Subject: Dual-arm coffee kiosk

Hello,

We make vending machines and sell them through dealers to operators in malls, stations and campuses. They keep asking for a self-service coffee kiosk with two robot arms at work behind a window. It should make hot and iced coffee with milk, syrup and a lid. We plan 150 a year. Our factory cost must stay under €30,000, or the dealers have no margin.

Two orders should be in work at once and be handed out at separate openings. If one arm fails, hot coffee must still sell. The cup is our 8 oz paper cup, 80 mm across the rim and 92 mm high. Most sites have no water or drain. Our crews bring 19 L barrels and want at least 65 L on board. Power is 230 V from a 32 A socket, 5 kW at most.

It stands indoors and must stay within 1.8 m wide, 1.6 m deep, 2.3 m high and 700 kg dry. Two people roll it into place on a level floor. We need a clear view of at least 1.1 by 0.7 m, and inside it two of our stock 32-inch screens, each 720 x 456 x 50 mm with VESA 200 and M6. Whatever a customer uses must lie 0.6 to 1.1 m above the floor.

Nobody may reach a moving arm. A closed pickup opening must take a shove of 800 N, and nothing that closes on a hand may push with more than 75 N. EN 60335-2-75 applies. Dealers will fit other tools, so each arm must end in an ISO 9409-1-50-4-M6 flange and carry 3 kg.

Our works does sheet metal, machining, welding, plastics, painting and electronics. We have regular suppliers for castings, forgings, mouldings, extrusions, springs, gears and glass.

Regards

# The design

**1. Loads that count**

Three cases size the machine: 3 kg at a stretched arm, a shove on a closed hatch, and about 730 kg on the wheels once water, milk and syrup are in. A full cup with its holder stays under 0.7 kg, so dealers' tools set the arm's size, not coffee.

**2. The screens set the width, the arms the depth**

Side by side, the screens take 2 x 720 + 4 = 1,444 mm. The side doors' inner faces are 1,457 apart, which gives a cabinet 1,500 wide. Stacked screens would start at 1,519 above the floor, over the appliances, and end at 2,431. That breaks the 2.3 m limit.

Each arm stands at deck level, 243 from the middle and 480 behind the front. Hanging the arms from the roof would free the deck, but it puts their moments into the top of a light frame. Horizontal distances from an arm's base axis are:
- cup drop 218
- lift 413
- lid press 424
- ice or syrup 476 to 479
- brewer 529

At full stretch the cup sits 240 + 210 + 52.5 + 125 = 627.5 from the shoulder. Both arms therefore reach the brewer, and hot coffee needs only one of them. Ice lies on the left and syrup on the right; a drink that needs both changes arms on the brewer's grate.

**3. Own arms, from two joint sizes**

I budget about €8,000 for a bought arm with its controller. Two would take more than half of the €30,000, so we build our own. Each arm has three large and three small joints, so one cartridge design serves 900 joints a year in each size. Each joint holds a frameless motor, a 100:1 strain wave reducer with crossed rollers, a spring-applied brake and two encoders. A solid-shaft planetary gear would leave no way for a cable through the middle.

| Axis | Needs | Has |
|---|---|---|
| J1 | acceleration only | 40 N m rated, 66 peak |
| J2 | 3 x 9.81 x 0.546 = 16, plus about 22 for the arm's own weight: 38 N m | 0.54 x 100 x 0.75 = 40 N m |
| J3 | 3 x 9.81 x 0.306 = 9, plus about 8 for forearm and wrist: 17 N m | 40 N m |
| J4 | 3 x 9.81 x 0.096 = 2.8, about 4 N m with the wrist | 7.8 N m, 20 peak |
| J5, J6 | less than J4 | 7.8 N m |

The arm's own weight is an estimate. J2's brake holds at least 0.6 x 100 = 60 N m. Its reducer's life rating is 31 N m at 2,000 rpm. Coffee duty, about 26 N m at full stretch, stays below that; constant work with 3 kg doesn't.

The links are sand castings in A356 with walls of about 4 mm, and only their mating faces and holes are machined. At 300 to 600 of each a year, patterns suit the cost aim better than die-casting tools.

**4. A cup holder without a motor**

The cup's taper settles into a 72 mm ring, about 71 above its foot. The ring's 64 mm mouth passes the cup lower down, where it is thinner. A gripper would add a drive and a cable at the wrist. The holder bolts to the ISO flange, so dealers can swap it. Its 6 mm dowel (h8) is pressed into the holder's foot and slides in the flange's H7 hole. Pressed into the flange, it would stay there, and every tool would need a hole for it.

**5. The pickup works as a lock chamber**

If an arm put cups straight into an open hatch, it would have to stop for every customer. Instead a lift takes the cup down 300 mm from the deck, a flap closes the deck above it, and only then does the hatch open. The safety relay feeds a lane's lift and flap only while its shutter is shut. This also keeps the whole opening in the customer's range: on the 1,007.5 mm deck, its 208 mm of height would end at 1,215.5.

- **Lift:** it moves about 1 kg, or 10 N, with 50 N rated. Its platform is 88 across in a 108 opening. A slide that hangs 1° out shifts it 5.7 when raised, and the frame may add 3.
- **Shutter:** 6 mm polycarbonate, lapped 12 in guides on both sides. It closes upward. Its motor is held to 0.45 of 1.7 A, about 0.12 N m; half of 2π x 0.12 / 0.008 remains after friction, or 47 N.
- **Cup turret:** about 7 kg at 100 mm radius, brought to 90°/s in 0.1 s, needs 1.1 N m. The worm gear gives 3.

**6. A welded frame that may be 3 mm out**

The frame is S235 tube, mostly 40 x 40 x 2. A bolted aluminium frame would need no coating, but has dearer profiles and many joints. Machining a welded frame this large would also cost too much. So front, rear and bands stand 3 mm off its sides, on packers, and have slotted holes.

The arms share a 12 mm plate on two beams 200 apart. With 40 N m from one arm, one beam takes 200 N up and the other 200 N down. As pinned beams they move 200 x 1,411³ / (48 x 210,000 x 69,400) = 0.8 mm, or about 4 mm at the hand. Welded ends and the plate reduce this, and the stations are taught on the finished machine. Teaching can't cover what the other arm's load adds through the shared beams; that sag has still to be measured.

**7. Water below, drips caught**

Four barrels, fridge and waste bins stand on a sealed tray 159 above the floor, so nobody lifts a barrel high. The deck is one stainless sheet, and spills leave it through the lift openings into drained wells. Each inner barrel stands behind an outer one, which must come out first.

**8. Power and wiring**

Brewer, ice maker and fridge take 2,900 + 350 + 80 = 3,330 W. Both arms with every joint at its rating would take 2 x 13 A x 48 V = 1,250 W. That would leave 420 W for the rest, which the small loads and the supplies' losses together use up. So each arm's controller slows its arm to stay within 10 A: 2 x 10 x 48 = 960 W, which leaves 710 W.

A bundle with 48 V and CAN, 4 mm thick and 3 mm from the elbow on, runs from joint to joint through lined tubes of 7.2 bore. The main harness hangs under the deck beams. Hoses for water, milk and syrup rise through the deck under or beside their appliances.

**9. How the pieces are made**

- Frame tube and bar: sawn, welded, drilled from templates, powder coated.
- Skins, doors, box, deck and wells: laser cut and folded. No press tools at 150 a year.
- Rims of hatches and console, shutters and cup drums: routed from plastic sheet, so no moulds.
- Arm links: sand cast, machined, painted. Caps, hubs and shafts: turned.
- Bought: reducers, motors, brakes, bearings, guide rails, brewer, ice maker, syrup unit, fridge, lid dispensers, cup releases, glass, safety parts.

**10. Assembly and service**

1. Weld and coat the frame; fit packers and castors.
2. Fit the tray with its stores, the chute, both wells and the electrical box.
3. Bolt down the arm plate. Tilt the deck in between the posts.
4. Set up ice maker, syrup unit, liner and screens.
5. Build the joint cartridges, join the links from the turret outward, and bolt down the arms.
6. Fit cup and lid dispensers, then the rear panel, brewer, bins and doors.
7. Hook the glazed front over the lowered shutters; close bands and roof.
8. Test earthing, leaks and interlocks; teach the stations.

Crews work through eight side doors and two at the back. Three screws open a joint's cap to reach its driver board.

**11. Check against the brief**

The model after this text still lacks the door bolts named below; without them it can't be released.

- Size: met, 1,595 x 1,461 x 2,055 mm over stop buttons, console and switch handle.
- Mass: about 600 kg dry by estimate; to be weighed.
- Rolling: to be tested for push. On a level floor each 250 kg castor carries about 150 kg. On a bump two diagonal castors could carry 300 kg each, so sills need ramps.
- View: partly met. The glass is clear over a width of 1,252 mm and a height of 823 above the sill trim. Behind it the cup dispensers stand in view on both sides. They leave under 0.8 m free between them: does the buyer accept this, and cup tubes before the screens? Shorter tubes would free more of the screens, but need filling more often.
- Screens: partly met. Both fit, on VESA 200 with M6, but the cup tubes hide part of them; the question above covers this.
- Customer's range: met, 695 to 955 mm, with the stop buttons at 976.
- Water: met, 76 L.
- No drain: not shown. Waste water runs into one 20 L bin; how fast rinsing and drips fill it must be worked out.
- Drinks: to be tested. Brewer, milk fridge, ice maker, syrup unit and lid dispensers are in the model; the recipes for the 8 oz cup are still to be set.
- Two orders, two openings: met, but one brewer serves both in turn.
- Hot coffee with one arm: to be tested. The arms have separate supplies and controllers, but a safety stop cuts both. An arm that fails at the brewer is held there by its brakes and blocks it for the other, so a way to clear it must be found before release.
- 5 kW: to be measured, since the supplies' losses and all small loads must fit into 710 W. The limit of 10 A an arm may slow work with 3 kg.
- No reach to moving arms: not met without the door bolts, and to be tested with them. The service doors have key locks, but a key opens them while the arms run; opening one cuts the drives, so stopping time matters. The four upper side doors must get solenoid bolts that the safety relay frees only after it has cut both arms' drives and they have had time to stop; they add cost. Still to be worked out are their seats on the strike bars, the catches on the doors, a contact that shows each bolt home, and a release for power cuts.
- Shove of 800 N: to be tested. At 1,000 N I estimate 24 mm of bow, which draws each edge 4 mm out of its lap.
- Closing force under 75 N: to be tested, 47 N estimated. Without friction it would be 94 N, so the motor's current must be set by the push measured.
- Flange: met. Four M6 on a 50 mm circle, the 31.5 mm bore and the 6 mm dowel hole fit the standard, and the dowel leaves with the fork. Payload of 3 kg: to be tested, as J2 has only 2 N m to spare and the tool's centre must lie near the flange. First, J2's load must be recalculated with the arm's true weight, and its reducer's life with the dealers' duty, since 38 N m is above the 31 N m rating.
- EN 60335-2-75: to be tested. Earthed doors, a 30 mA breaker and a closed electrical box prepare for it.
- Cost: not costed. Own arms, sand castings and tool-free sheet work serve it, but the parts list must be priced against the €30,000 before release.

design.py (build123d, millimetres) builds the pieces and their assembly, and ends with product, the parts list, where each made piece names the folder of its shop programs. Its other words: bodies: what moves as one, the first standing still; joins: how the copies of a body hold; joints: a tree, each at 0 in the pose drawn; stops: copies that meet at the end of a range; couples: gears, screws, belts and cables; cables: drawn only; order: each copy with the way it comes from, and how far; show: about six seconds of the product at work; yearly: how many are made in a year; spec: the ratings, loads, sizes and flows of such a product; drives: what moves each axis; tools: tool points with their payload. Part 1 of 6:

FILE: design.py
"""Dual-arm coffee vending kiosk: a sheet steel cabinet on a welded frame, with two six-axis arms and two serving lanes."""

from collections import defaultdict
from contextlib import contextmanager
from functools import cache
from math import cos, radians, sin, tan
from typing import NamedTuple

from build123d import *


# ---------------------------------------------------------------- sizes of the cabinet
# The front lies at y = 0, the middle of the width at x = 0.
WIDTH, HEIGHT, CLEARANCE, CORNER_R = 1500, 2055, 105, 35
DEPTH = 1400
BOTTOM_BAND, TOP_BAND, SKIN = 100, 110, 1.5
SKIN_LOW, SKIN_HIGH, CORNER_LEG = 150, 2000, 29  # the skin laps behind both bands
WINDOW_W, WINDOW_H, WINDOW_R, WINDOW_Z, BORDER, GLASS_T = 1282, 890, 70, 1476, 15, 6
TRIM_FOOT, TRIM_TOP, TRIM_H, TRIM_T, SLOT_W, SLOT_H = 530, 380, 37, 3, 385, 15
HATCH_X, HATCH_Z, BEZEL_W, BEZEL_H, BEZEL_R, BEZEL_T = 485, 825, 237, 260, 22, 12
HATCH_W, HATCH_H, HATCH_R = 185, 208, 18
CONSOLE_W, CONSOLE_H, CONSOLE_R, CONSOLE_Z, CONSOLE_LIP, CONSOLE_BODY_T, CONSOLE_FRAME_T = 440, 260, 36, 825, 22, 12, 18
FACE_W, FACE_H, FACE_R, FACE_T, CONSOLE_RIM = 410, 220, 24, 3, 21
DISPLAY, SCANNER, READER = (-47, 0, 264, 178, 3), (130, 65, 55, 48, 8), (146, -29, 95, 120, 14)  # x, y, width, height and corner of each window in the face
WHEEL_D, WHEEL_W, CASTOR_X, CASTOR_Y, CASTOR_TRAIL, CASTOR_HOLES, CASTOR_PLATE_T = 75, 46, 711, 71, 22, 50, 12
DECK_Z, LINER_Y, LINER_T = 1006, 950, 1.2
SCREEN_W, SCREEN_H, SCREEN_T, SCREEN_Z, SCREEN_GAP, SCREEN_BEZEL = 720, 456, 50, 1747, 4, 9
SCREEN_VESA = 200  # VESA 200, M6
APPLIANCE_Y, APPLIANCE_DEPTH, RECESS = 900, 430, 110
ICE_MAKER, BREWER, SYRUP_UNIT = (-316, 322, 471), (0, 306, 371), (334, 358, 222)  # x, width and height
ICE_RECESS, ICE_LEDGE, ICE_SEAM, BREWER_RECESS, BREWER_RIB, SPOUT_COVER = 272, 13, 166, 218, 84, (100, 43)
DISPENSER_X, DISPENSER_Y, DISPENSER_W, DISPENSER_L, DISPENSER_H, DISPENSER_TOP, DISPENSER_T, STAND_W = 552, 419, 310, 330, 117, 1322, 2, 108
DRUM_D, DRUM_T, MAGAZINES, MAGAZINE_PCD, MAGAZINE_D, MAGAZINE_WALL, MAGAZINE_L, MAGAZINE_SOCKET, SPACER_H = 306, 20, 6, 200, 90, 3, 420, 14, 383
STAY_D, STAY_L, STAY_PCD, RIB_W, RIB_L, RIB_X, RIB_PIN_D, RIB_PIN_L = 20, 58, 222, 12, 142, 66, 8, 40
COVER_RISE, COVER_RIM, COVER_TOE, COVER_WINDOW, COVER_TRIM = 18, 14, 6, (180, 55, 4), 5
LIDDER_X, LIDDER_Y, LIDDER_W, LIDDER_Z, LIDDER_T, KNOB_D, KNOBS = 562, 760, 100, 1154, 8, 15, (16, 41)

# Frame, doors and all that lies under the deck
TUBE_W, TUBE_WALL, RAIL_H, TUBE_R = 40, 2, 60, 4
PACKING = 3  # what the welded frame may stray: every sheet stands so far off it, on packers or seals
POST_X, POST_Y = WIDTH / 2 - 2 * SKIN - PACKING - TUBE_W / 2, CORNER_R + TUBE_W / 2
SIDE_X = POST_X + SKIN
FRAME_LOW, FRAME_HIGH = CLEARANCE + CASTOR_PLATE_T, HEIGHT - SKIN
RAIL_L, BEAM_L, SIDE_L = 2 * POST_X - TUBE_W, 2 * SIDE_X - TUBE_W, DEPTH - 2 * POST_Y - TUBE_W
CORNER_SCREWS, BAND_SCREWS, ROOF_SCREWS = (400, 1075, 1750), (-520, -60, 60, 520), (-520, 0, 520)
FLOOR_BEAMS, BOX_BEAMS, ROOF_BEAM_Y, WELL_Y = (350, 700, 1050), (840, 1220), 410, 215
STIFFENER_W, STIFFENER_L, FRONT_STIFFENERS, REAR_STIFFENERS = 30, 1420, (185, 1965), (185, 976, 1965)
HATCH_STIFFENER_X, HATCH_STIFFENER_L, FRONT_LIFT = 150, 765, 32
ARM_PLATE_W, ARM_PLATE_L, ARM_PLATE_T, ARM_BEAM_SPAN, ARM_PLATE_BOLTS = 760, 240, 12, 200, (-350, 0, 350)
DOOR_T, DOOR_DEPTH, DOOR_GAP, STRIKE_W, STRIKE_T, LOCK_IN, HINGE_IN, HINGE_D, HINGE_L, HINGE_OUT, DOOR_SWING = 1.2, 20, 4, 50, 5, 43, 110, 10, 60, 3.6, 189
BACK_DOOR_SWING, JAMB_SHOWN, STRIKE_PLATE_W = 181, 11, 28
TRAY_H, TRAY_GAP, FLOOR_STRIP_Z, UPSTAND, PACKER_W = 30, 4, 125, 15, 16
LIFT_Y, LIFT_TRAVEL, SHUTTER_TRAVEL, PLATFORM_D, PLATFORM_T, ROD_D = 145, 300, 220, 88, 3, 12
LIFT_HOLE = PLATFORM_D + 20  # a slide that hangs 1 deg out moves the raised platform 5.7, and the frame adds 3
WELL_W, WELL_FRONT, WELL_FLOOR, WELL_TOP, WELL_LIP, WELL_EAR = 260, 25, 687, 962, 16, 145
SHUTTER_W, SHUTTER_H, SHUTTER_T, SHUTTER_Y, SHUTTER_FOOT, SHUTTER_LAP, GUIDE_X, GUIDE_SCREWS = 212, 291, 6, 8, 22, 12, 120, (-100, 0, 100)
GUTTER, GUTTER_Z, GUTTER_DRAIN, JAR_D, JAR_H, JAR_Y = (256, 40, 25), 372, 90, 100, 65, 140
MOTOR_Z, SLIDE_TOP, CHANNEL_T, CHANNEL_W, CHANNEL_Y, SLIDE_T, SLIDE_W, SLIDE_NOSE, ROD_Y = 312, 662, 3, 70, 30, 3, 36, 36, 22
GUIDE_RAIL_L, GUIDE_RAIL_Z, CARRIAGE_H, CARRIAGE_L, CARRIAGE_AT, LEAD_SCREW_L, LEAD = 350, 10, 13, 34, -18, 360, 8  # miniature rail 12; NEMA 17 with Tr8 x 8
FLAP_ARM, FLAP_D, FLAP_T, FLAP_Z, FLAP_SWING, FINGER_W, FINGER_R = 140, 124, 4, 996, 60, 12, 70
DRIVE_HUB_L, DRIVE_HUB_D, DRIVE_HUB_PCD, DRIVE_SHAFT, GEARBOX_PCD, GEARBOX_PILOT = 16, 40, 30, 8, 28, 22
BOX_W, BOX_H, BOX_DEPTH, BOX_X, EAVES, EAVES_H = 560, 640, 170, 510, (10, 20), 12
DIN_RAILS = (0, 210, 500), (0, 30, 500), (-135, -170, 230)  # x, y and length
IO_W, IO_H, IO_AT, STEPPER_PITCH, PLUG_PITCH = 260, 130, (122, -170), 28, 12.5
FANS, FAN_W, FAN_T, FAN_D, FAN_HOLES, FAN_HOLE, FAN_FLANGE = ((500, 1800), (500, 780)), 120, 25, 114, 105, 4.3, 4
VENT_X, VENTS, VENT_W = -530, (390, 1260), 180
MAINS_X, INLET_Z, SWITCH_Z, BREAKER_Z, MAINS_CASE, MAINS_GLAND = 392, 270, 430, 620, (76, 110, 95), (65, 18)  # glands: how far behind the panel, and how long
SERVICE_HOLE, SILL_HOLE, LINER_HOLE, CHUTE_D, CHUTE_W, CHUTE_LOW = 40, 10, 20, 90, 110, 490
CHUTE_Y = BOX_BEAMS[1] - TUBE_W / 2 - CHUTE_W / 2
STOP_SCREWS, STOP_NECK, STOP_NECK_Z = 36, 10, -19
TRUNK_X, HANGER_W, HANGER_H, HANGER_SCREWS = 420, 80, 60, 50
SHORT_SENSOR, LONG_SENSOR, SENSOR_NUT, SENSOR_GAP = 30, 50, 4, 0.8  # lengths of M8 and M12 sensors; an M8 is set by its nuts to half of its sure range

# ---------------------------------------------------------------- sizes of the arms
ARM_X, ARM_Y = 243, 480
SHOULDER_H, UPPER_ARM, FOREARM = 140, 240, 210
SWING, LEAN, FOLD = 45, 7, 138
CAST_WALL, LEAD_IN, SEAM = 4, 0.5, 0.5
BASE_D, BASE_H, NECK_D, NECK_H, BASE_WEB, BASE_FOOT = 170, 70, 128, 88, 8, 14
BASE_PCD, BASE_DOWEL = 148, 6
TURRET_D, TURRET_EDGE, TURRET_FLAT, TURRET_GAP = 130, 18, 43.5, 1
UPPER_TUBE_D, UPPER_TUBE_AT, UPPER_SPIGOT_D, UPPER_SPIGOT = 70, -29, 64, 16
ELBOW_NECK, ELBOW_NECK_D, ELBOW_NECK_AT, ELBOW_BLEND, TUBE_BLEND = 66, 73, -63.5, 5, 4
HEAD_D, HEAD_TOP, HEAD_EDGE = 86, 92, 26
FORE_TUBE_D, FORE_TUBE_AT, FORE_SPIGOT_D, FORE_SPIGOT = 50, 52, 45, 13
KNUCKLE_D, KNUCKLE_NECK, KNUCKLE_NECK_D, KNUCKLE_NECK_AT = 74, 52, 52, -21.5
WRIST_PORT, WRIST_PORT_AT = 44, -27.5
LID_D = 72
FLANGE_D, FLANGE_T, FLANGE_PCD, FLANGE_BORE, FLANGE_RECESS, FLANGE_PIN = 63, 10, 50, 31.5, 5, 6  # ISO 9409-1-50-4-M6
FORK_REACH, FORK_DROP, FORK_T, FORK_FOOT, FORK_BORE, FORK_MOUTH, FORK_FLARE = 125, 32, 6, 12, 72, 64, 5
CUP_RIM, CUP_TOP, CUP_FOOT, CUP_H = 80, 76, 56, 92  # 8 oz paper cup


class Joint(NamedTuple):
    """A joint cartridge and the housing round it. Its axis is z, the reducer's flange seats on z = 0 and the output looks up."""

    size: int  # frame size of the reducer
    barrel_d: float
    wall: float
    ring: float  # depth of the housing's tapped ring
    flange_d: float
    flange_t: float
    flange_pcd: float
    flange_screws: int
    screw: float  # thread of the flange screws and the tie bolts
    body_d: float
    body_depth: float
    out_d: float
    out_z: float
    out_pcd: float
    hub_screw: float  # thread of the hub screws and the radial screws
    hub_d: float
    hub_t: float
    collar_d: float
    collar: float  # width of the socket's collar and of the sleeve on it
    input_d: float
    input_end: float
    input_bore: float
    motor_d: float
    stack: float
    winding: float
    gap_d: float
    rotor_bore: float
    can_d: float
    tie_pcd: float
    tie_bolt: float
    cap_h: float
    cap_t: float
    cap_pilot: float
    post: float
    cable: float

    @property
    def lip(self):
        return self.flange_t + self.screw + SEAM

    @property
    def socket_z(self):
        return self.lip + SEAM

    @property
    def hub_top(self):
        return self.out_z + self.hub_t

    @property
    def socket_depth(self):
        return self.hub_top - self.socket_z

    @property
    def stack_end(self):
        return self.input_end - SHAFT_COLLAR - self.winding + 2 - self.stack

    @property
    def rotor_end(self):
        return self.stack_end - self.winding + 2

    @property
    def can_end(self):
        return self.stack_end - self.winding - 1 - CAN_FLOOR

    @property
    def board_z(self):
        return self.can_end - BRAKE_T - BRAKE_BOSS

    @property
    def tube_end(self):
        return self.board_z - BOARD_T - ENCODER_GAP - MAGNET_T

    def over_board(self, r, angle, h):
        """A point at a radius and an angle of the driver board, h off the side that faces the cap."""
        return polar(r, -angle, self.board_z - BOARD_T - h)

    def cap_floor(self, post=None):
        return self.board_z - BOARD_T - (post or self.post)

    def rim(self, post=None):
        return self.cap_floor(post) - self.cap_t + self.cap_h


# What lies inside the joints
BIG = Joint(size=17, barrel_d=94, wall=CAST_WALL, ring=10, flange_d=84, flange_t=7, flange_pcd=74, flange_screws=8, screw=3, body_d=64, body_depth=28.5,
            out_d=54, out_z=20, out_pcd=40, hub_screw=4, hub_d=76, hub_t=4, collar_d=83, collar=11, input_d=32, input_end=-35.5, input_bore=19,
            motor_d=50, stack=14, winding=4, gap_d=35, rotor_bore=26, can_d=63, tie_pcd=56.5, tie_bolt=50, cap_h=20, cap_t=3, cap_pilot=88, post=15, cable=4)
SMALL = Joint(size=14, barrel_d=66, wall=3.5, ring=8, flange_d=60, flange_t=5, flange_pcd=54, flange_screws=6, screw=2.5, body_d=48, body_depth=14,
              out_d=38, out_z=15, out_pcd=23, hub_screw=3, hub_d=57, hub_t=3.5, collar_d=63, collar=10, input_d=20, input_end=-17, input_bore=14,
              motor_d=38, stack=12, winding=3, gap_d=24, rotor_bore=18, can_d=47.5, tie_pcd=42.8, tie_bolt=40, cap_h=9.6, cap_t=2.5, cap_pilot=60.4, post=12, cable=3)
RATIO = 100
SHAFT_COLLAR, SHAFT_SPIGOT, SHAFT_BORE, TAIL_D, CAN_FLOOR = 1, 10, 11, 15, 4
BEARING_D, BEARING_T = 24, 5  # 6802
BRAKE_T, BRAKE_BOSS, POST_PCD, TURRET_POST, ELBOW_POST = 10, 4.5, 40, 20, 45
BOARD_D, BOARD_HOLE, BOARD_T, BOARD_NOTCH, BOARD_BORE, BOARD_BORE_DEPTH = 56, 12, 1.6, 11, 58.5, 13
SIDE_PLUG, TUBE_PLUG, MOTOR_PLUG, BRAKE_PLUG, LEADS_AT = (21, 38), (24, 79), (22.5, 250), (22, 338), 270  # radii and angles on the driver board
ENCODER_D, MAGNET_T, ENCODER_GAP = 30, 2.5, 1.4  # each disc runs 0.5 over its sensor
CABLE_TUBE_D, CABLE_TUBE_WALL, TUBE_FLAT, HUB_PILOT, TUBE_LINING = 10, 1, 4.6, 1.5, 0.35
CAP_SPIGOT, SEAL_CORD, SEAL_ROOM, SLEEVE_T, SLEEVE_STRETCH = 4.5, 1.5, 1.2, 1.5, 0.022
LEAD_D, LEAD_WAY, LEAD_GROOVE = 1.4, 6, 2.6  # the three motor leads lie within the diameter of can and brake
BUSH_D, BUSH_L = 12, 8  # ISO 3547
MARK_D, MARK_Z = 2, -4
BOND, SLIP = 0.05, 0.04  # play of a bonded seat and of a pilot
J2_Z = NECK_H + TURRET_GAP - SHOULDER_H  # the shoulder axis, seen from the turret's seat
TURRET_PORT = TURRET_FLAT + BIG.collar

# ---------------------------------------------------------------- sketches and holes
UP, DOWN = (Align.CENTER, Align.CENTER, Align.MIN), (Align.CENTER, Align.CENTER, Align.MAX)
Z_AXIS = Vector(0, 0, 1)
PITCH = {2.5: 0.45, 3: 0.5, 4: 0.7, 5: 0.8, 6: 1, 8: 1.25, 10: 1.5}
CLEAR = {2.5: 2.9, 3: 3.4, 4: 4.5, 5: 5.5, 6: 6.6, 8: 9, 10: 11}
SUNK_HEAD = 2.24  # head diameter of ISO 10642, in thread diameters


class Drilled(NamedTuple):
    """A hole: its mouth, the way it runs, the drill and how deep it goes; then its thread, countersink, reamed size or fine pitch."""

    at: tuple
    along: tuple
    d: float
    depth: float
    tap: float = 0
    tap_depth: float = 0
    sink: float = 0
    ream: float = 0
    pitch: float = 0


def tapped(at, along, m, depth):
    return Drilled(at, along, round(m - PITCH[m], 1) if m > 3 else m - PITCH[m], depth + 2.5 * PITCH[m], m, depth)


def tapped_through(at, along, m, t):
    return tapped(at, along, m, t + 2.2 * PITCH[m])


def fine_tapped(at, along, m, t):
    """Through a sheet t thick, with the 1 mm pitch of a sensor."""
    return Drilled(at, along, m - 1, t + 5, m, t + 2.5, pitch=1)


def sunk(at, along, m, depth, under=0.1):
    return Drilled(at, along, CLEAR[m], depth, sink=SUNK_HEAD * m + 2 * under)


def drills(holes):
    """What the drills, taps and countersinks take out."""
    cuts = []
    for h in holes:
        r, mouth = (h.ream or h.d) / 2, h.sink / 2
        side = [(mouth, -0.3), (mouth, 0), (r, mouth - r)] if h.sink else [(h.tap / 2, -0.3), (h.tap / 2, h.tap_depth), (r, h.tap_depth)] if h.tap else [(r, -0.3)]
        face = Face(Wire.make_polygon([(x, 0, z) for x, z in [(0, -0.3), *side, (r, h.depth), (0, h.depth + 0.6 * r)]]))
        cuts.append(Plane(h.at, z_dir=h.along).location * Solid.revolve(face, 360, Axis.Z))
    return cuts


def slotted(holes, way):
    """The same holes in a sheet, drawn out to both sides along a way by what the frame may stray."""
    return [Solid.extrude(Plane(h.at, way, h.along) * openings(slots=[(0, 0, h.d + 2 * PACKING, h.d)]).face(), Vector(h.along) * h.depth) for h in holes]


def threads(holes):
    return [{"male": False, "d": h.tap, "pitch": h.pitch or PITCH[h.tap], "from": list(h.at), "to": list(Vector(h.at) + Vector(h.along) * h.tap_depth)} for h in holes if h.tap]


def polar(r, angle, z=0):
    return (r * cos(radians(angle)), r * sin(radians(angle)), z)


def circle_of(pcd, count, z=0, start=0):
    return [polar(pcd / 2, start + 360 * k / count, z) for k in range(count)]


def grid(xs, ys):
    return [(x, y) for x in xs for y in ys]


def both(v):
    return (-v, v)


def outline(points, plane=Plane.XZ):
    """A closed sketch through corners (u, v); a third number rounds that corner, or chamfers it if negative."""
    with BuildSketch() as sketch:
        with BuildLine():
            Polyline([p[:2] for p in points], close=True)
        make_face()
        for u, v, r in (p for p in points if len(p) == 3):
            corner = sketch.vertices().sort_by_distance((u, v, 0))[0]
            fillet(corner, r) if r > 0 else chamfer(corner, -r)
    return plane.location * sketch.sketch


def ring_section(bore, d, z0, z1, edge=0):
    ends = (-edge,) if edge else ()
    inner = ends if bore else ()
    return outline([(bore / 2, z0, *inner), (d / 2, z0, *ends), (d / 2, z1, *ends), (bore / 2, z1, *inner)])


def port(at):
    """The frame of a housing's side port: its z runs along the housing's x, at that height."""
    return Location((0, 0, at), (0, 90, 0))


def on_port(at, points):
    """The half section of something that is turned about a side port's axis."""
    return port(at) * outline(points)


def port_axis(at):
    return Axis((0, 0, at), (1, 0, 0))


def radial(d, z, frame=Location(), count=6):
    """Mouths and ways of holes that run inward, evenly round a diameter."""
    return [(tuple((frame * Pos(p)).position), tuple((frame * Pos(0, 0, z)).position.sub((frame * Pos(p)).position).normalized())) for p in circle_of(d, count, z, 30)]


def crease(part, at, neck_d, barrel_d):
    """The edges along which a side tube meets its barrel."""
    def off_tube(p):
        return abs(Vector(0, p.Y, p.Z - at).length - neck_d / 2)
    return [e for e in part.edges() if e.geom_type not in (GeomType.LINE, GeomType.CIRCLE) and e.position_at(0.5).X > 0 and off_tube(e.position_at(0.5)) < 3 and e.position_at(0.5).X < barrel_d / 2 + 0.1]


# ---------------------------------------------------------------- cast links of the arms
# Each link is a skin, less the room that its core leaves, less the seats that are machined.
def barrel_room(j, rim, d=None):
    """Half section of the room behind the reducer's ring."""
    r, mouth = (d or j.barrel_d) / 2 - j.wall, j.barrel_d / 2 - j.wall - 1
    return outline([(0, -j.ring), (r, -j.ring, 2), (r, rim + 14), (mouth, rim + 7), (mouth, rim), (0, rim)])


def reducer_seat(j, top=None):
    """Bore for the reducer's body, and the lip that hides its flange."""
    lip = [] if top == 0 else [(j.flange_d / 2 + SEAM, 0), (j.flange_d / 2 + SEAM, j.lip), (0, j.lip)]
    return [(0, -j.ring - 1), (j.body_d / 2, -j.ring - 1), (j.body_d / 2, -LEAD_IN), (j.body_d / 2 + LEAD_IN, 0), *(lip or [(0, 0)])]


def socket(d, mouth, depth):
    """A bore with a lead-in and a flat shoulder; its mouth is at the upper end if depth is positive."""
    way = 1 if depth > 0 else -1
    return [(0, mouth - depth), (d / 2, mouth - depth), (d / 2, mouth - way * LEAD_IN), (d / 2 + LEAD_IN, mouth), (0, mouth)]


def flange_holes(j):
    return [tapped(p, (0, 0, -1), j.screw, j.ring + 1) for p in circle_of(j.flange_pcd, j.flange_screws, 0, 180 / j.flange_screws)]


def zero_mark(d, angle, z, frame=Location()):
    """One of the two dots that face each other across a joint when it stands at its zero."""
    return [Drilled(tuple((frame * Pos(polar(d / 2, angle, z))).position), tuple((frame * Pos(polar(-1, angle))).position - frame.position), MARK_D, 0.5)]


def collar_holes(j, z, frame=Location()):
    return [sunk(at, way, j.hub_screw, 5, 0.3) for at, way in radial(j.collar_d, z, frame)]


BASE_SEAT = NECK_H + TURRET_GAP - BIG.out_z
BASE_RECESS = NECK_H + TURRET_GAP - BIG.socket_z
BASE_BOLTS = [tapped_through(p, (0, 0, 1), 8, BASE_FOOT) for p in circle_of(BASE_PCD, 4, 0, 45)]
BASE_PINS = [Drilled(p, (0, 0, 1), BASE_DOWEL + 0.1, BASE_FOOT + 2) for p in circle_of(BASE_PCD, 2)]
BASE_SCREWS = [Drilled(p, (0, 0, -1), CLEAR[BIG.hub_screw], BASE_WEB + 3) for p in circle_of(BIG.out_pcd, 6, BASE_SEAT)]
BASE_CABLE = [Drilled((0, 0, BASE_SEAT), (0, 0, -1), CABLE_TUBE_D - 0.2, BASE_WEB + 3, ream=CABLE_TUBE_D)]
BASE_MARK = zero_mark(NECK_D, 0, NECK_H + MARK_Z)


@cache
def base_skin():
    with BuildPart() as skin:
        revolve(outline([(0, 0), (BASE_D / 2, 0), (BASE_D / 2, BASE_H, 4), (NECK_D / 2, BASE_H + 3, 3), (NECK_D / 2, NECK_H), (0, NECK_H)]), Axis.Z)
    return skin.part


@cache
def base_room():
    r, neck, well = BASE_D / 2 - CAST_WALL - 1, NECK_D / 2 - CAST_WALL - 1, BIG.flange_d / 2 + 6
    web = BASE_SEAT - BASE_WEB
    with BuildPart() as room:
        revolve(outline([(0, 0), (NECK_D / 2, 0), (NECK_D / 2, BASE_FOOT, 2), (r, BASE_FOOT, 3), (r, BASE_H - 5, 3), (neck, BASE_H - 2, 4), (neck, NECK_H - 5, 3),
                         (well, NECK_H - 5, 3), (well, BASE_RECESS - 5, 3), (well - 10, BASE_RECESS - 7, 3), (well - 10, web, 3), (0, web)]), Axis.Z)
    return room.part


def make_arm_base():
    body, pilot = BIG.body_d / 2 + 1, BIG.out_d / 2 + SLIP / 2
    with BuildPart() as base:
        add(base_skin())
        add(base_room(), mode=Mode.SUBTRACT)
        revolve(outline([(0, BASE_SEAT), (pilot, BASE_SEAT), (pilot, BASE_SEAT + HUB_PILOT), (body, BASE_SEAT + HUB_PILOT), (body, BASE_RECESS),
                         (BIG.flange_d / 2 + 1, BASE_RECESS), (BIG.flange_d / 2 + 1, NECK_H), (0, NECK_H)]), Axis.Z, mode=Mode.SUBTRACT)
        add(drills(BASE_BOLTS + BASE_PINS + BASE_SCREWS + BASE_CABLE + BASE_MARK), mode=Mode.SUBTRACT)
    return base.part


TURRET_TOP = BIG.cap_floor(TURRET_POST)
TURRET_HOLES = flange_holes(BIG) + collar_holes(BIG, TURRET_PORT - BIG.collar / 2, port(J2_Z)) + zero_mark(TURRET_D, 270, MARK_Z) + zero_mark(TURRET_D, 55, J2_Z)


def turret_side(x):
    """All that lies beyond the turret's flat side, which has the pattern's draft."""
    with BuildPart() as side:
        extrude(outline([(x, 0), (x - 2, TURRET_D / 2), (TURRET_D, TURRET_D / 2), (TURRET_D, -TURRET_D / 2), (x - 2, -TURRET_D / 2)], Plane.XY), TURRET_D, both=True)
    return side.part


@cache
def turret_skin():
    with BuildPart() as skin:
        revolve(outline([(0, 0), (TURRET_D / 2, 0), (TURRET_D / 2, TURRET_TOP + 2, TURRET_EDGE), (LID_D / 2, TURRET_TOP), (0, TURRET_TOP)]), Axis.Z)
        add(turret_side(TURRET_FLAT), mode=Mode.SUBTRACT)
        revolve(port(J2_Z) * ring_section(0, BIG.collar_d, TURRET_FLAT - 5, TURRET_PORT), port_axis(J2_Z))
    return skin.part


@cache
def turret_room():
    r, ring, mouth = TURRET_D / 2 - CAST_WALL - 0.5, BIG.flange_d / 2, SMALL.cap_pilot / 2 - 1.7
    with BuildPart() as room:
        revolve(outline([(0, -BIG.ring), (ring, -BIG.ring, 3), (ring + 5, -5, 3), (r, -5, 3), (r, TURRET_TOP + 6.5, TURRET_EDGE - CAST_WALL), (mouth, TURRET_TOP + 7),
                         (mouth, TURRET_TOP), (0, TURRET_TOP)]), Axis.Z)
        add(turret_side(TURRET_FLAT - 6), mode=Mode.SUBTRACT)
        revolve(port(J2_Z) * ring_section(0, BIG.hub_d - 8, 20, TURRET_PORT), port_axis(J2_Z))
    return room.part


def make_turret():
    with BuildPart() as turret:
        add(turret_skin())
        add(turret_room(), mode=Mode.SUBTRACT)
        for seat in (reducer_seat(BIG, 0), socket(BOARD_BORE, TURRET_TOP, -BOARD_BORE_DEPTH), socket(SMALL.cap_pilot, TURRET_TOP, -CAP_SPIGOT)):
            revolve(outline(seat), Axis.Z, mode=Mode.SUBTRACT)
        revolve(on_port(J2_Z, socket(BIG.hub_d, TURRET_PORT, BIG.socket_depth)), port_axis(J2_Z), mode=Mode.SUBTRACT)
        add(drills(TURRET_HOLES), mode=Mode.SUBTRACT)
    return turret.part


def tee_skin(barrel, at, tube, blend):
    """A barrel with a tube that grows out of its side."""
    with BuildPart() as skin:
        revolve(Rot(0, 0, 180) * outline(barrel), Axis.Z)
        revolve(on_port(at, tube), port_axis(at))
        if blend:
            fillet(crease(skin.part, at, 2 * tube[1][0], 2 * max(p[0] for p in barrel)), blend)
    return skin.part


def barrel(j, rim):
    return [(0, rim), (j.barrel_d / 2, rim), (j.barrel_d / 2, j.lip), (0, j.lip)]


def tee_room(j, rim, at, tube, d=None):
    with BuildPart() as room:
        revolve(on_port(at, tube), port_axis(at))
        revolve(ring_section(0, (d or j.barrel_d) + 1, -j.ring, j.lip + 10), Axis.Z, mode=Mode.SUBTRACT)
        revolve(Rot(0, 0, 180) * barrel_room(j, rim, d), Axis.Z)
    return room.part


def tee_housing(j, skin, room, rim, at, cut, holes):
    """A cast tee, machined for its cartridge, its board, its cap and the next link."""
    with BuildPart() as housing:
        add(skin)
        add(room, mode=Mode.SUBTRACT)
        for seat in (reducer_seat(j), socket(BOARD_BORE, rim, -BOARD_BORE_DEPTH), socket(j.cap_pilot, rim, -CAP_SPIGOT)):
            revolve(outline(seat), Axis.Z, mode=Mode.SUBTRACT)
        revolve(on_port(at, cut), port_axis(at), mode=Mode.SUBTRACT)
        add(drills(holes), mode=Mode.SUBTRACT)
    return housing.part


def spigot(d, tube_d, shoulder, length):
    """What is taken off a tube's end to leave a spigot with a lead-in."""
    end = shoulder + length
    return [(d / 2 - SLIP / 2, shoulder), (tube_d / 2 + 1, shoulder), (tube_d / 2 + 1, end), (d / 2 - SLIP / 2 - LEAD_IN, end), (d / 2 - SLIP / 2, end - LEAD_IN)]


def tube_room(d, spigot_d, shoulder, length):
    """The bore of a link's tube: its wall thickens under the spigot, where the screws bite."""
    r, end = d / 2 - CAST_WALL, spigot_d / 2 - 6.5
    return [(0, 0), (r, 0), (r, shoulder - 18), (end, shoulder - 3), (end, shoulder + length), (0, shoulder + length)]


UPPER_SHOULDER = UPPER_ARM - ELBOW_NECK
UPPER_ARM_HOLES = flange_holes(BIG) + zero_mark(BIG.barrel_d, 270, MARK_Z) + [tapped(at, way, 4, 8) for at, way in radial(UPPER_SPIGOT_D, UPPER_SHOULDER + UPPER_SPIGOT / 2, port(UPPER_TUBE_AT))]


@cache
def upper_arm_skin():
    end = UPPER_SHOULDER + UPPER_SPIGOT
    return tee_skin(barrel(BIG, BIG.rim()), UPPER_TUBE_AT, [(0, 0), (UPPER_TUBE_D / 2, 0), (UPPER_TUBE_D / 2, end), (0, end)], TUBE_BLEND)


@cache
def upper_arm_room():
    return tee_room(BIG, BIG.rim(), UPPER_TUBE_AT, tube_room(UPPER_TUBE_D, UPPER_SPIGOT_D, UPPER_SHOULDER, UPPER_SPIGOT))


def make_upper_arm():
    return tee_housing(BIG, upper_arm_skin(), upper_arm_room(), BIG.rim(), UPPER_TUBE_AT, spigot(UPPER_SPIGOT_D, UPPER_TUBE_D, UPPER_SHOULDER, UPPER_SPIGOT), UPPER_ARM_HOLES)


ELBOW_RIM = BIG.rim(ELBOW_POST)
ELBOW_SCREWS = [sunk(at, way, 4, 7, 0.3) for at, way in radial(ELBOW_NECK_D, ELBOW_NECK - UPPER_SPIGOT / 2, port(ELBOW_NECK_AT))]
ELBOW_HOLES = flange_holes(BIG) + zero_mark(BIG.barrel_d, 270, MARK_Z) + ELBOW_SCREWS


@cache
def elbow_skin():
    return tee_skin(barrel(BIG, ELBOW_RIM), ELBOW_NECK_AT, [(0, 0), (ELBOW_NECK_D / 2, 0), (ELBOW_NECK_D / 2, ELBOW_NECK), (0, ELBOW_NECK)], ELBOW_BLEND)


@cache
def elbow_room():
    r = UPPER_SPIGOT_D / 2 - 2
    return tee_room(BIG, ELBOW_RIM, ELBOW_NECK_AT, [(0, 0), (r, 0), (r, ELBOW_NECK), (0, ELBOW_NECK)])


def make_elbow_housing():
    return tee_housing(BIG, elbow_skin(), elbow_room(), ELBOW_RIM, ELBOW_NECK_AT, socket(UPPER_SPIGOT_D, ELBOW_NECK, UPPER_SPIGOT + SEAM), ELBOW_HOLES)


FORE_SHOULDER = FOREARM - KNUCKLE_NECK
FOREARM_HOLES = (collar_holes(BIG, BIG.socket_z + BIG.collar / 2) + zero_mark(HEAD_D, 90, BIG.socket_z + BIG.collar - MARK_Z)
                 + [tapped(at, way, 3, 8) for at, way in radial(FORE_SPIGOT_D, FORE_SHOULDER + FORE_SPIGOT / 2, port(FORE_TUBE_AT))])


@cache
def forearm_skin():
    step, end = BIG.socket_z + BIG.collar, FORE_SHOULDER + FORE_SPIGOT
    head = [(0, BIG.socket_z), (BIG.collar_d / 2, BIG.socket_z), (BIG.collar_d / 2, step), (HEAD_D / 2, step + 0.5), (HEAD_D / 2, HEAD_TOP - 3, HEAD_EDGE), (0, HEAD_TOP)]
    return tee_skin(head, FORE_TUBE_AT, [(0, 0), (FORE_TUBE_D / 2, 0), (FORE_TUBE_D / 2, end), (0, end)], TUBE_BLEND)


@cache
def forearm_room():
    r, mouth = HEAD_D / 2 - CAST_WALL, BIG.hub_d / 2 - 3
    with BuildPart() as room:
        revolve(Rot(0, 0, 180) * outline([(0, BIG.socket_z), (mouth, BIG.socket_z), (mouth, BIG.hub_top + 3), (r, BIG.hub_top + 10),
                                          (r, HEAD_TOP - 3 - CAST_WALL, HEAD_EDGE - CAST_WALL), (0, HEAD_TOP - CAST_WALL)]), Axis.Z)
        revolve(on_port(FORE_TUBE_AT, tube_room(FORE_TUBE_D, FORE_SPIGOT_D, FORE_SHOULDER, FORE_SPIGOT)), port_axis(FORE_TUBE_AT))
    return room.part


def make_forearm():
    with BuildPart() as forearm:
        add(forearm_skin())
        add(forearm_room(), mode=Mode.SUBTRACT)
        revolve(outline(socket(BIG.hub_d, BIG.socket_z, -BIG.socket_depth)), Axis.Z, mode=Mode.SUBTRACT)
        revolve(on_port(FORE_TUBE_AT, spigot(FORE_SPIGOT_D, FORE_TUBE_D, FORE_SHOULDER, FORE_SPIGOT)), port_axis(FORE_TUBE_AT), mode=Mode.SUBTRACT)
        add(drills(FOREARM_HOLES), mode=Mode.SUBTRACT)
    return forearm.part


KNUCKLE_SCREWS = [sunk(at, way, 3, 6, 0.3) for at, way in radial(KNUCKLE_NECK_D, KNUCKLE_NECK - FORE_SPIGOT / 2, port(KNUCKLE_NECK_AT))]
KNUCKLE_HOLES = flange_holes(SMALL) + zero_mark(KNUCKLE_D, 270, MARK_Z) + KNUCKLE_SCREWS


@cache
def knuckle_skin():
    rim = SMALL.rim()
    shell = [(0, rim), (SMALL.barrel_d / 2, rim), (KNUCKLE_D / 2, rim + 6, 8), (KNUCKLE_D / 2, SMALL.lip), (0, SMALL.lip)]
    return tee_skin(shell, KNUCKLE_NECK_AT, [(0, 0), (KNUCKLE_NECK_D / 2, 0), (KNUCKLE_NECK_D / 2, KNUCKLE_NECK), (0, KNUCKLE_NECK)], 3)


@cache
def knuckle_room():
    r = FORE_SPIGOT_D / 2 - 2
    return tee_room(SMALL, SMALL.rim(), KNUCKLE_NECK_AT, [(0, 0), (r, 0), (r, KNUCKLE_NECK), (0, KNUCKLE_NECK)], KNUCKLE_D)


def make_knuckle_housing():
    return tee_housing(SMALL, knuckle_skin(), knuckle_room(), SMALL.rim(), KNUCKLE_NECK_AT, socket(FORE_SPIGOT_D, KNUCKLE_NECK, FORE_SPIGOT + SEAM), KNUCKLE_HOLES)


WRIST_HOLES = (flange_holes(SMALL) + collar_holes(SMALL, WRIST_PORT - SMALL.collar / 2, port(WRIST_PORT_AT)) + zero_mark(SMALL.barrel_d, 270, MARK_Z)
               + zero_mark(SMALL.collar_d, 90, WRIST_PORT - SMALL.collar + MARK_Z, port(WRIST_PORT_AT)))


@cache
def wrist_skin():
    return tee_skin(barrel(SMALL, SMALL.rim()), WRIST_PORT_AT, [(0, 0), (SMALL.collar_d / 2, 0), (SMALL.collar_d / 2, WRIST_PORT), (0, WRIST_PORT)], 0)


@cache
def wrist_room():
    r = SMALL.hub_d / 2 - 2.5
    return tee_room(SMALL, SMALL.rim(), WRIST_PORT_AT, [(0, 0), (r, 0), (r, WRIST_PORT), (0, WRIST_PORT)])


def make_wrist_housing():
    return tee_housing(SMALL, wrist_skin(), wrist_room(), SMALL.rim(), WRIST_PORT_AT, socket(SMALL.hub_d, WRIST_PORT, SMALL.socket_depth), WRIST_HOLES)


# ---------------------------------------------------------------- turned pieces of the joints
def cap_holes(t):
    return [sunk(p, (0, 0, 1), 3, t + 1) for p in circle_of(POST_PCD, 3, -t, 60)]


def cap_section(d, h, t, edge, pilot):
    """A cup whose floor lies on the posts at z = 0; its spigot has a step for the O-ring, and its rim stays a seam's width off the housing."""
    rim, r = h - t, pilot / 2 - SLIP
    inner, step = r - SEAL_ROOM - 1.4, r + SLIP - SEAL_ROOM
    return outline([(0, 0), (inner, 0, max(edge - t - 3, 0.5)), (inner, rim + CAP_SPIGOT - SEAM), (step, rim + CAP_SPIGOT - SEAM, -0.3), (step, rim + 2),
                    (r, rim + 2, -0.3), (r, rim - SEAM), (d / 2, rim - SEAM), (d / 2, -t, edge), (0, -t)])


def turned(half, holes=()):
    """A half section revolved about z, with its holes."""
    with BuildPart() as part:
        revolve(half, Axis.Z)
        if holes:
            add(drills(holes), mode=Mode.SUBTRACT)
    return part.part


BIG_CAP = (BIG.barrel_d, BIG.cap_h, BIG.cap_t, BIG.cap_h - 1, BIG.cap_pilot)
SMALL_CAP = (SMALL.barrel_d, SMALL.cap_h, SMALL.cap_t, 8, SMALL.cap_pilot)
TURRET_LID = (LID_D, BIG.cap_t, BIG.cap_t, 2, SMALL.cap_pilot)


def make_big_cap():
    return turned(cap_section(*BIG_CAP), cap_holes(BIG.cap_t))


def make_small_cap():
    return turned(cap_section(*SMALL_CAP), cap_holes(SMALL.cap_t))


def make_turret_lid():
    return turned(cap_section(*TURRET_LID), cap_holes(BIG.cap_t))


def hub_holes(j):
    wall = (j.hub_d - j.body_d - 1.5) / 2
    return ([sunk(p, (0, 0, -1), j.hub_screw, j.hub_t + 1) for p in circle_of(j.out_pcd, 6, j.hub_top)]
            + [tapped_through(at, way, j.hub_screw, wall + 0.1) for at, way in radial(j.hub_d, j.socket_z + j.collar / 2)])


def hub_floor(j, skirt):
    """The inside of a hub, from the rim of its skirt to the bore for the cable tube."""
    pilot, bore = j.out_d / 2 + SLIP / 2, CABLE_TUBE_D / 2
    return [(skirt / 2, j.socket_z), (skirt / 2, j.out_z - HUB_PILOT), (pilot, j.out_z - HUB_PILOT, -0.3), (pilot, j.out_z), (bore, j.out_z, -0.3)]


def hub_section(j):
    r, bore = j.hub_d / 2 - SLIP / 2, CABLE_TUBE_D / 2
    return outline([*hub_floor(j, j.body_d + 1.5), (bore, j.hub_top, -0.3), (r, j.hub_top, -LEAD_IN), (r, j.socket_z, -0.3)])


def make_big_hub():
    return turned(hub_section(BIG), hub_holes(BIG))


def make_small_hub():
    return turned(hub_section(SMALL), hub_holes(SMALL))


TOOL_Z = SMALL.out_z + FLANGE_T
FLANGE_HOLES = ([sunk(p, (0, 0, -1), SMALL.hub_screw, FLANGE_T - FLANGE_RECESS + 1) for p in circle_of(SMALL.out_pcd, 6, TOOL_Z - FLANGE_RECESS)]
                + [tapped_through(p, (0, 0, -1), 6, FLANGE_T + HUB_PILOT) for p in circle_of(FLANGE_PCD, 4, TOOL_Z, 45)]
                + [Drilled((FLANGE_PCD / 2, 0, TOOL_Z), (0, 0, -1), FLANGE_PIN - 0.2, 8, ream=FLANGE_PIN + 0.01)])


def flange_section():
    floor = TOOL_Z - FLANGE_RECESS
    return outline([*hub_floor(SMALL, SMALL.hub_d + 1), (CABLE_TUBE_D / 2, floor, -0.3), (FLANGE_BORE / 2, floor), (FLANGE_BORE / 2, TOOL_Z, -LEAD_IN),
                    (FLANGE_D / 2, TOOL_Z, -LEAD_IN), (FLANGE_D / 2, SMALL.socket_z, -0.3)])


def make_tool_flange():
    return turned(flange_section(), FLANGE_HOLES)


def can_holes(j):
    """Three tie bolts along the wall."""
    length = -j.body_depth - j.can_end
    return [Drilled(p, (0, 0, 1), CLEAR[j.screw], length + 0.5) for p in circle_of(j.tie_pcd, 3, j.can_end)]


def lead_notch(j):
    """The notch in a can's rear edge through which the motor's leads leave: the middles of its two ends, and its depth."""
    return [polar(r, -LEADS_AT, j.can_end) for r in (j.can_d / 2 + LEAD_WAY, j.motor_d / 2)], j.stack_end - SEAM - j.can_end


def can_section(j):
    seat, rim, floor = j.motor_d / 2 + BOND / 2, j.motor_d / 2 - 1.2, j.can_end + CAN_FLOOR
    return outline([(BEARING_D / 2 - 0.005, j.can_end, -0.3), (j.can_d / 2, j.can_end, -0.3), (j.can_d / 2, -j.body_depth, -0.3), (seat, -j.body_depth, -0.3),
                    (seat, j.stack_end), (rim, j.stack_end), (rim, floor), (BEARING_D / 2 - 0.005, floor, -0.3)])


def motor_can(j):
    (outer, inner), depth = lead_notch(j)
    with BuildPart() as can:
        revolve(can_section(j), Axis.Z)
        add(drills(can_holes(j)), mode=Mode.SUBTRACT)
        with BuildSketch(Plane.XY.offset(j.can_end)):
            SlotCenterPoint(outer[:2], inner[:2], LEAD_WAY)
        extrude(amount=depth, mode=Mode.SUBTRACT)
    return can.part


def make_big_motor_can():
    return motor_can(BIG)


def make_small_motor_can():
    return motor_can(SMALL)


def shaft_section(j):
    """Bonded into the reducer's input up to its collar; the rotor and the brake disc are bonded on, the bearing is pressed on its tail and the bush into it."""
    nose, seat, tail = j.input_bore / 2 - BOND / 2, j.rotor_bore / 2 - BOND / 2, TAIL_D / 2 + 0.005
    top, collar, shoulder, end = j.input_end + SHAFT_SPIGOT, j.input_end - SHAFT_COLLAR, j.can_end + BEARING_T, j.board_z + ENCODER_GAP
    step = [(seat, j.rotor_end, -0.3), (TAIL_D / 2 + 1.3, j.rotor_end), (TAIL_D / 2 + 1.3, shoulder)] if j is BIG else [(seat, shoulder, -0.3)]
    return outline([(SHAFT_BORE / 2, top), (nose, top, -LEAD_IN), (nose, j.input_end), (seat + 2, j.input_end), (seat + 2, collar), (seat, collar), *step,
                    (tail, shoulder), (tail, end, -LEAD_IN), (BUSH_D / 2, end, -0.3), (BUSH_D / 2, end + BUSH_L), (SHAFT_BORE / 2, end + BUSH_L)])


def make_big_rotor_shaft():
    return turned(shaft_section(BIG))


def make_small_rotor_shaft():
    return turned(shaft_section(SMALL))


def cable_tube(j):
    """Turns with the output and shields the cable from the rotor. Its tail runs in the rotor shaft's bush and has a flat for the output encoder's ring."""
    with BuildPart() as tube:
        revolve(ring_section(CABLE_TUBE_D - 2 * CABLE_TUBE_WALL, CABLE_TUBE_D - BOND, j.tube_end, j.hub_top), Axis.Z)
        with Locations((TUBE_FLAT, 0, j.tube_end)):
            Box(1, CABLE_TUBE_D, MAGNET_T, align=(Align.MIN, Align.CENTER, Align.MIN), mode=Mode.SUBTRACT)
    return tube.part


def make_big_cable_tube():
    return cable_tube(BIG)


def make_small_cable_tube():
    return cable_tube(SMALL)


BOARD_POSTS = circle_of(POST_PCD, 3, 0, 60)
SOCKET_AT, SOCKET_R, PEG_D = MOTOR_PLUG[1] - 25, 20.3, 1.7
SOCKET_PEGS = [(SOCKET_R + u, -0.91) for u in both(2.5)]  # of the motor's socket, Molex Nano-Fit 105313


def make_driver_board():
    with BuildPart() as board:
        with BuildSketch():
            Circle(BOARD_D / 2)
            Circle(BOARD_HOLE / 2, mode=Mode.SUBTRACT)
            with Locations(*BOARD_POSTS):
                Circle(1.6, mode=Mode.SUBTRACT)
            with Locations((BOARD_D / 2, 0), polar(BOARD_D / 2, LEADS_AT)):  # bus and brake leads pass the first notch, the motor's leads the second
                Circle(BOARD_NOTCH / 2, mode=Mode.SUBTRACT)
            with Locations(Rot(0, 0, SOCKET_AT)), Locations(*SOCKET_PEGS):
                Circle(PEG_D / 2, mode=Mode.SUBTRACT)
        extrude(amount=BOARD_T)
    return board.part

# The fork's foot bolts to the tool flange; z runs along J6 and x points down.
FORK_FOOT_HOLES = ([Drilled(p, (0, 0, -1), CLEAR[6], FORK_FOOT + 1) for p in circle_of(FLANGE_PCD, 4, FORK_FOOT, 45)]
                   + [Drilled((FLANGE_PCD / 2, 0, 0), (0, 0, 1), FLANGE_PIN - 0.2, 7, ream=FLANGE_PIN - 0.02)]
                   + [tapped((FORK_DROP, y, FORK_FOOT / 2), (-1, 0, 0), 4, 8) for y in both(9)])
FORK_HOLES = [sunk((FORK_FOOT / 2, y, 0), (0, 0, 1), 4, FORK_T + 1) for y in both(9)]


def make_fork_foot():
    with BuildPart() as foot:
        with BuildSketch() as plan:
            Circle(FLANGE_D / 2)
            with Locations((FORK_DROP / 2, 0)):
                Rectangle(FORK_DROP, 34)
            fillet(plan.vertices().filter_by_position(Axis.X, 1, FORK_DROP - 1), 6)
        extrude(amount=FORK_FOOT)
        revolve(outline([(0, 0), (FLANGE_BORE / 2 - SLIP / 2, 0), (FLANGE_BORE / 2 - SLIP / 2, -3, -LEAD_IN), (0, -3)]), Axis.Z)
        add(drills(FORK_FOOT_HOLES), mode=Mode.SUBTRACT)
    return foot.part


def make_cup_fork():
    """The cup's cone settles into the ring; the ring's mouth lets the fork come and go low on the cup, and its horns lead the cup in."""
    jaw = FORK_MOUTH / 2
    horn = outline([(19, jaw), (33, jaw + FORK_FLARE, 1), (30, jaw + FORK_FLARE + 3, 1), (10, jaw + 9)], Plane.XY)
    with BuildPart() as fork:
        with BuildSketch():
            with Locations((FORK_REACH / 2, 0)):
                RectangleRounded(FORK_REACH, 34, 3)
            with Locations((FORK_REACH, 0)):
                Circle(FORK_BORE / 2 + 7)
                Circle(FORK_BORE / 2, mode=Mode.SUBTRACT)
                Rectangle(FORK_BORE, FORK_MOUTH, align=(Align.MIN, Align.CENTER), mode=Mode.SUBTRACT)
                add(horn)
            mirror(about=Plane.XZ)
        extrude(amount=FORK_T)
        add(drills(FORK_HOLES), mode=Mode.SUBTRACT)
    return fork.part


# ---------------------------------------------------------------- bought pieces of the joints
def reducer_holes(j):
    return [tapped(p, (0, 0, 1), j.screw, j.tie_bolt - BRAKE_T + j.body_depth + j.can_end + 1) for p in circle_of(j.tie_pcd, 3, -j.body_depth)]


def output_holes(j):
    return [tapped(p, (0, 0, -1), j.hub_screw, 9) for p in circle_of(j.out_pcd, 6, j.out_z)]


def reducer_case(j):
    r, bore, top = j.body_d / 2 - 0.01, j.input_bore / 2 + 2.4, j.out_z - 2.5
    pilot = -j.body_depth - 1.2
    with BuildPart() as case:
        revolve(outline([(bore, 2), (bore, pilot + 2), (j.input_d / 2 + 0.4, pilot + 2), (j.input_d / 2 + 0.4, pilot), (j.motor_d / 2, pilot, -0.3), (j.motor_d / 2, -j.body_depth),
                         (r, -j.body_depth, -LEAD_IN), (r, 0), (j.flange_d / 2, 0, -0.3), (j.flange_d / 2, j.flange_t), (r, j.flange_t), (r, top, -LEAD_IN),
                         (j.out_d / 2 + 0.4, top), (j.out_d / 2 + 0.4, 2)]), Axis.Z)
        add(drills([Drilled(h.at, (0, 0, 1), CLEAR[j.screw], j.flange_t) for h in flange_holes(j)] + reducer_holes(j)), mode=Mode.SUBTRACT)
    return case.part


def reducer_output(j):
    with BuildPart() as disc:
        revolve(ring_section(j.out_pcd - 2 * j.hub_screw - 2, j.out_d, 2.3, j.out_z, LEAD_IN), Axis.Z)
        add(drills(output_holes(j)), mode=Mode.SUBTRACT)
    return disc.part


def reducer_input(j):
    bore, neck, nose = j.input_bore / 2, j.input_bore / 2 + 2, j.out_pcd / 2 - j.hub_screw - 1.3
    seat = j.input_end + SHAFT_SPIGOT + 1
    with BuildPart() as shaft:
        revolve(outline([(bore, j.input_end, -LEAD_IN), (j.input_d / 2, j.input_end), (j.input_d / 2, 0.4 - j.body_depth), (neck, 0.4 - j.body_depth), (neck, 1.9),
                         (nose, 1.9), (nose, j.out_z - 1), (SHAFT_BORE / 2, j.out_z - 1), (SHAFT_BORE / 2, seat), (bore, seat)]), Axis.Z)
    return shaft.part


def stator(j):
    r, coil, bore, front = j.motor_d / 2, j.motor_d / 2 - 1.8, j.gap_d / 2, j.stack_end + j.stack
    with BuildPart() as part:
        revolve(outline([(bore, j.stack_end), (bore + 1, j.stack_end), (bore + 1, j.stack_end - j.winding, 1), (coil, j.stack_end - j.winding, 1), (coil, j.stack_end),
                         (r, j.stack_end, -0.3), (r, front), (coil, front), (coil, front + j.winding, 1), (bore + 1, front + j.winding, 1), (bore + 1, front), (bore, front)]), Axis.Z)
    return part.part


def bought_ring(bore, d, z0, z1, edge=0.3):
    with BuildPart() as part:
        revolve(ring_section(bore, d, z0, z1, edge), Axis.Z)
    return part.part


def rotor(j):
    return bought_ring(j.rotor_bore, j.gap_d - 1, j.rotor_end, j.input_end - SHAFT_COLLAR)


def brake_holes(j):
    return [tapped(p, (0, 0, 1), 3, 6) for p in circle_of(POST_PCD, 3, j.board_z, 60)]


def brake_body(j):
    """Coil, springs, armature and counter plate round the disc, with three bosses for the board and a groove for the motor's leads."""
    back, disc = j.can_end - BRAKE_T, j.can_d / 2 - 8
    with BuildPart() as body:
        revolve(outline([(11, j.can_end), (j.can_d / 2, j.can_end), (j.can_d / 2, back), (11, back), (11, j.can_end - 4.2), (disc, j.can_end - 4.2), (disc, j.can_end - 1.8), (11, j.can_end - 1.8)]), Axis.Z)
        with Locations(*circle_of(POST_PCD, 3, back, 60)):
            Cylinder(3, BRAKE_BOSS, align=DOWN)
        with Locations(polar(j.can_d / 2, -LEADS_AT, back)):
            Box(2 * LEAD_GROOVE, LEAD_WAY, BRAKE_T, rotation=(0, 0, -LEADS_AT), align=UP, mode=Mode.SUBTRACT)
        add(drills([Drilled(p, (0, 0, 1), j.screw + 0.3, BRAKE_T + 1) for p in circle_of(j.tie_pcd, 3, back)] + brake_holes(j)), mode=Mode.SUBTRACT)
    return body.part


def brake_disc(j):
    """Its hub reaches from the tail bearing to the encoder ring."""
    bore, disc, z, end = (TAIL_D + BOND) / 2, j.can_d / 2 - 8.5, j.can_end, j.board_z + ENCODER_GAP + MAGNET_T
    with BuildPart() as part:
        revolve(outline([(bore, z, -0.3), (8.9, z), (8.9, z - 2), (disc, z - 2), (disc, z - 4), (10, z - 4), (10, end), (bore, end)]), Axis.Z)
    return part.part


def sleeve(j):
    return bought_ring(j.collar_d * (1 - SLEEVE_STRETCH), j.collar_d + 2 * SLEEVE_T, j.socket_z - 0.2, j.socket_z + j.collar - 0.1, 0)


def tube_lining(j):
    """Stands out of both ends of the cable tube, so that the twisting cores touch no steel."""
    d = CABLE_TUBE_D - 2 * CABLE_TUBE_WALL - 0.1  # room for the adhesive
    return bought_ring(d - 2 * TUBE_LINING, d, j.tube_end - SEAM, j.hub_top + SEAM, 0.1)


def make_tail_bush():
    return bought_ring(CABLE_TUBE_D, BUSH_D + 0.04, 0, BUSH_L)


def make_motor_encoder_ring():
    return bought_ring(TAIL_D + BOND, ENCODER_D, 0, MAGNET_T)


def make_output_encoder_ring():
    """Its slit hub clips on the cable tube's flat, up to the shoulder: it comes off when the board is changed, and goes back at the same angle."""
    with BuildPart() as ring:
        add(bought_ring(CABLE_TUBE_D - BOND - 0.04, ENCODER_D, 0, MAGNET_T))
        with Locations((TUBE_FLAT, 0, 0)):
            Box(1, 6, MAGNET_T, align=(Align.MIN, Align.CENTER, Align.MIN))
        with Locations((-CABLE_TUBE_D / 2, 0, 0)):
            Box(4, 0.8, MAGNET_T, align=UP, mode=Mode.SUBTRACT)
    return ring.part


def cap_seal(j):
    with BuildPart() as seal:
        Torus(j.cap_pilot / 2 - SEAL_ROOM + SEAL_CORD / 2, SEAL_CORD / 2)
    return seal.part


def post(length):
    with BuildPart() as part:
        with BuildSketch():
            RegularPolygon(2.75, 6, major_radius=False)
        extrude(amount=length)
        Cylinder(1.5, 6, align=DOWN)
        with Locations((0, 0, length)):
            Cylinder(1.5, 7, align=DOWN, mode=Mode.SUBTRACT)
    return part.part


def make_cup():
    with BuildPart() as cup:
        revolve(outline([(0, 5), (CUP_FOOT / 2 - 1, 5), (CUP_FOOT / 2 - 1, 0), (CUP_FOOT / 2, 0), (CUP_TOP / 2, CUP_H - 3), (CUP_RIM / 2, CUP_H - 3, 1), (CUP_RIM / 2, CUP_H, 1),
                         (CUP_TOP / 2 - 0.4, CUP_H), (CUP_FOOT / 2, 5.8), (0, 5.8)]), Axis.Z)
    return cup.part


# ---------------------------------------------------------------- standard screws
def screw(standard, d, length):
    """Its origin is the middle of the face that bears on the work, or of a sunk head's top; the shank points to -z."""
    tip = [(0, -length), (0.4 * d, -length), (d / 2, 0.1 * d - length)]
    if standard == "ISO10642":
        head, top = [(d / 2, (d - SUNK_HEAD * d) / 2), (SUNK_HEAD * d / 2, 0), (0, 0)], 0
    elif standard == "ISO4762":
        r = {2.5: 4.5, 3: 5.5, 4: 7, 5: 8.5, 6: 10, 8: 13}[d] / 2
        head, top = [(d / 2, 0), (r, 0), (r, d), (0, d)], d
    elif standard == "ISO7380":
        head, top = [(d / 2, 0), (0.95 * d, 0), (0.95 * d, 0.1 * d), (0.45 * d, 0.55 * d), (0, 0.55 * d)], 0.55 * d
    else:
        tip = [(0, -length), (0.1 * d, -length), (d / 2, 0.8 * d - length)]
        head, top = [(d / 2, 0), (0.95 * d, 0), (0.95 * d, 0.48 * d), (0.62 * d, 0.83 * d), (0, 0.83 * d)], 0.83 * d
    with BuildPart() as part:
        revolve(outline(tip + head), Axis.Z)
        with BuildSketch(Plane.XY.offset(top)):
            RegularPolygon(0.33 * d, 6, major_radius=False)
        extrude(amount=-0.4 * d, mode=Mode.SUBTRACT)
    return part.part


def nut(d, flats, t):
    with BuildPart() as part:
        with BuildSketch():
            RegularPolygon(flats / 2, 6, major_radius=False)
            Circle(d / 2, mode=Mode.SUBTRACT)
        extrude(amount=t)
    return part.part


# ---------------------------------------------------------------- sheet metal and tube
PILOT = 3.3  # for tapping screws 4.2


def folded(points, t, plane=Plane.XZ, r=None):
    """The section of a bent sheet whose middle runs through the points."""
    r, sides = r or t, {1: [], -1: []}
    ways = [(Vector(b) - Vector(a)).normalized() for a, b in zip(points, points[1:])]
    for p, a, b in zip(points, ways[:1] + ways, ways + ways[-1:]):
        left, turn = Z_AXIS.cross(a + b) / (1 + a.dot(b)) * (t / 2), a.cross(b).Z
        for side, corners in sides.items():
            q = Vector(p) + left * side
            corners.append((q.X, q.Y) if abs(turn) < 1e-6 else (q.X, q.Y, r if turn * side > 0 else r + t))
    return outline(sides[-1] + sides[1][::-1], plane)


def channel(w, h, t):
    """A U, w wide outside, that lies on v = 0 with its legs up to h."""
    return [(-w / 2 + t / 2, h), (-w / 2 + t / 2, t / 2), (w / 2 - t / 2, t / 2), (w / 2 - t / 2, h)]


def pan(w, l, h, t, holes=(), cuts=None):
    """A sheet with four flanges; its outer face lies on z = 0. The corners are notched past the bends."""
    with BuildPart() as part:
        extrude(folded(channel(w, h, t), t), l / 2 - 2 * t - 0.5, both=True)
        extrude(folded(channel(l, h, t), t, Plane.YZ), w / 2 - 2 * t - 0.5, both=True)
        if cuts:
            extrude(cuts, t, mode=Mode.SUBTRACT)
        if holes:
            add(drills(holes), mode=Mode.SUBTRACT)
    return part.part


def plain(points, d, depth, along=(0, 0, 1)):
    return [Drilled((*p, 0)[:3], along, d, depth) for p in points]


def tube(length, h, holes, w=TUBE_W):
    """Along z about its middle, w wide along x and h along y."""
    with BuildPart() as part:
        with BuildSketch():
            RectangleRounded(w, h, TUBE_R)
            RectangleRounded(w - 2 * TUBE_WALL, h - 2 * TUBE_WALL, TUBE_R - TUBE_WALL, mode=Mode.SUBTRACT)
        extrude(amount=length / 2, both=True)
        if holes:
            add(drills(holes), mode=Mode.SUBTRACT)
    return part.part


def in_side(zs, way=1, y=0):
    return [Drilled((way * TUBE_W / 2, y, z), (-way, 0, 0), PILOT, 5) for z in zs]


def in_top(zs, way=1):
    return [Drilled((0, way * TUBE_W / 2, z), (0, -way, 0), PILOT, 5) for z in zs]
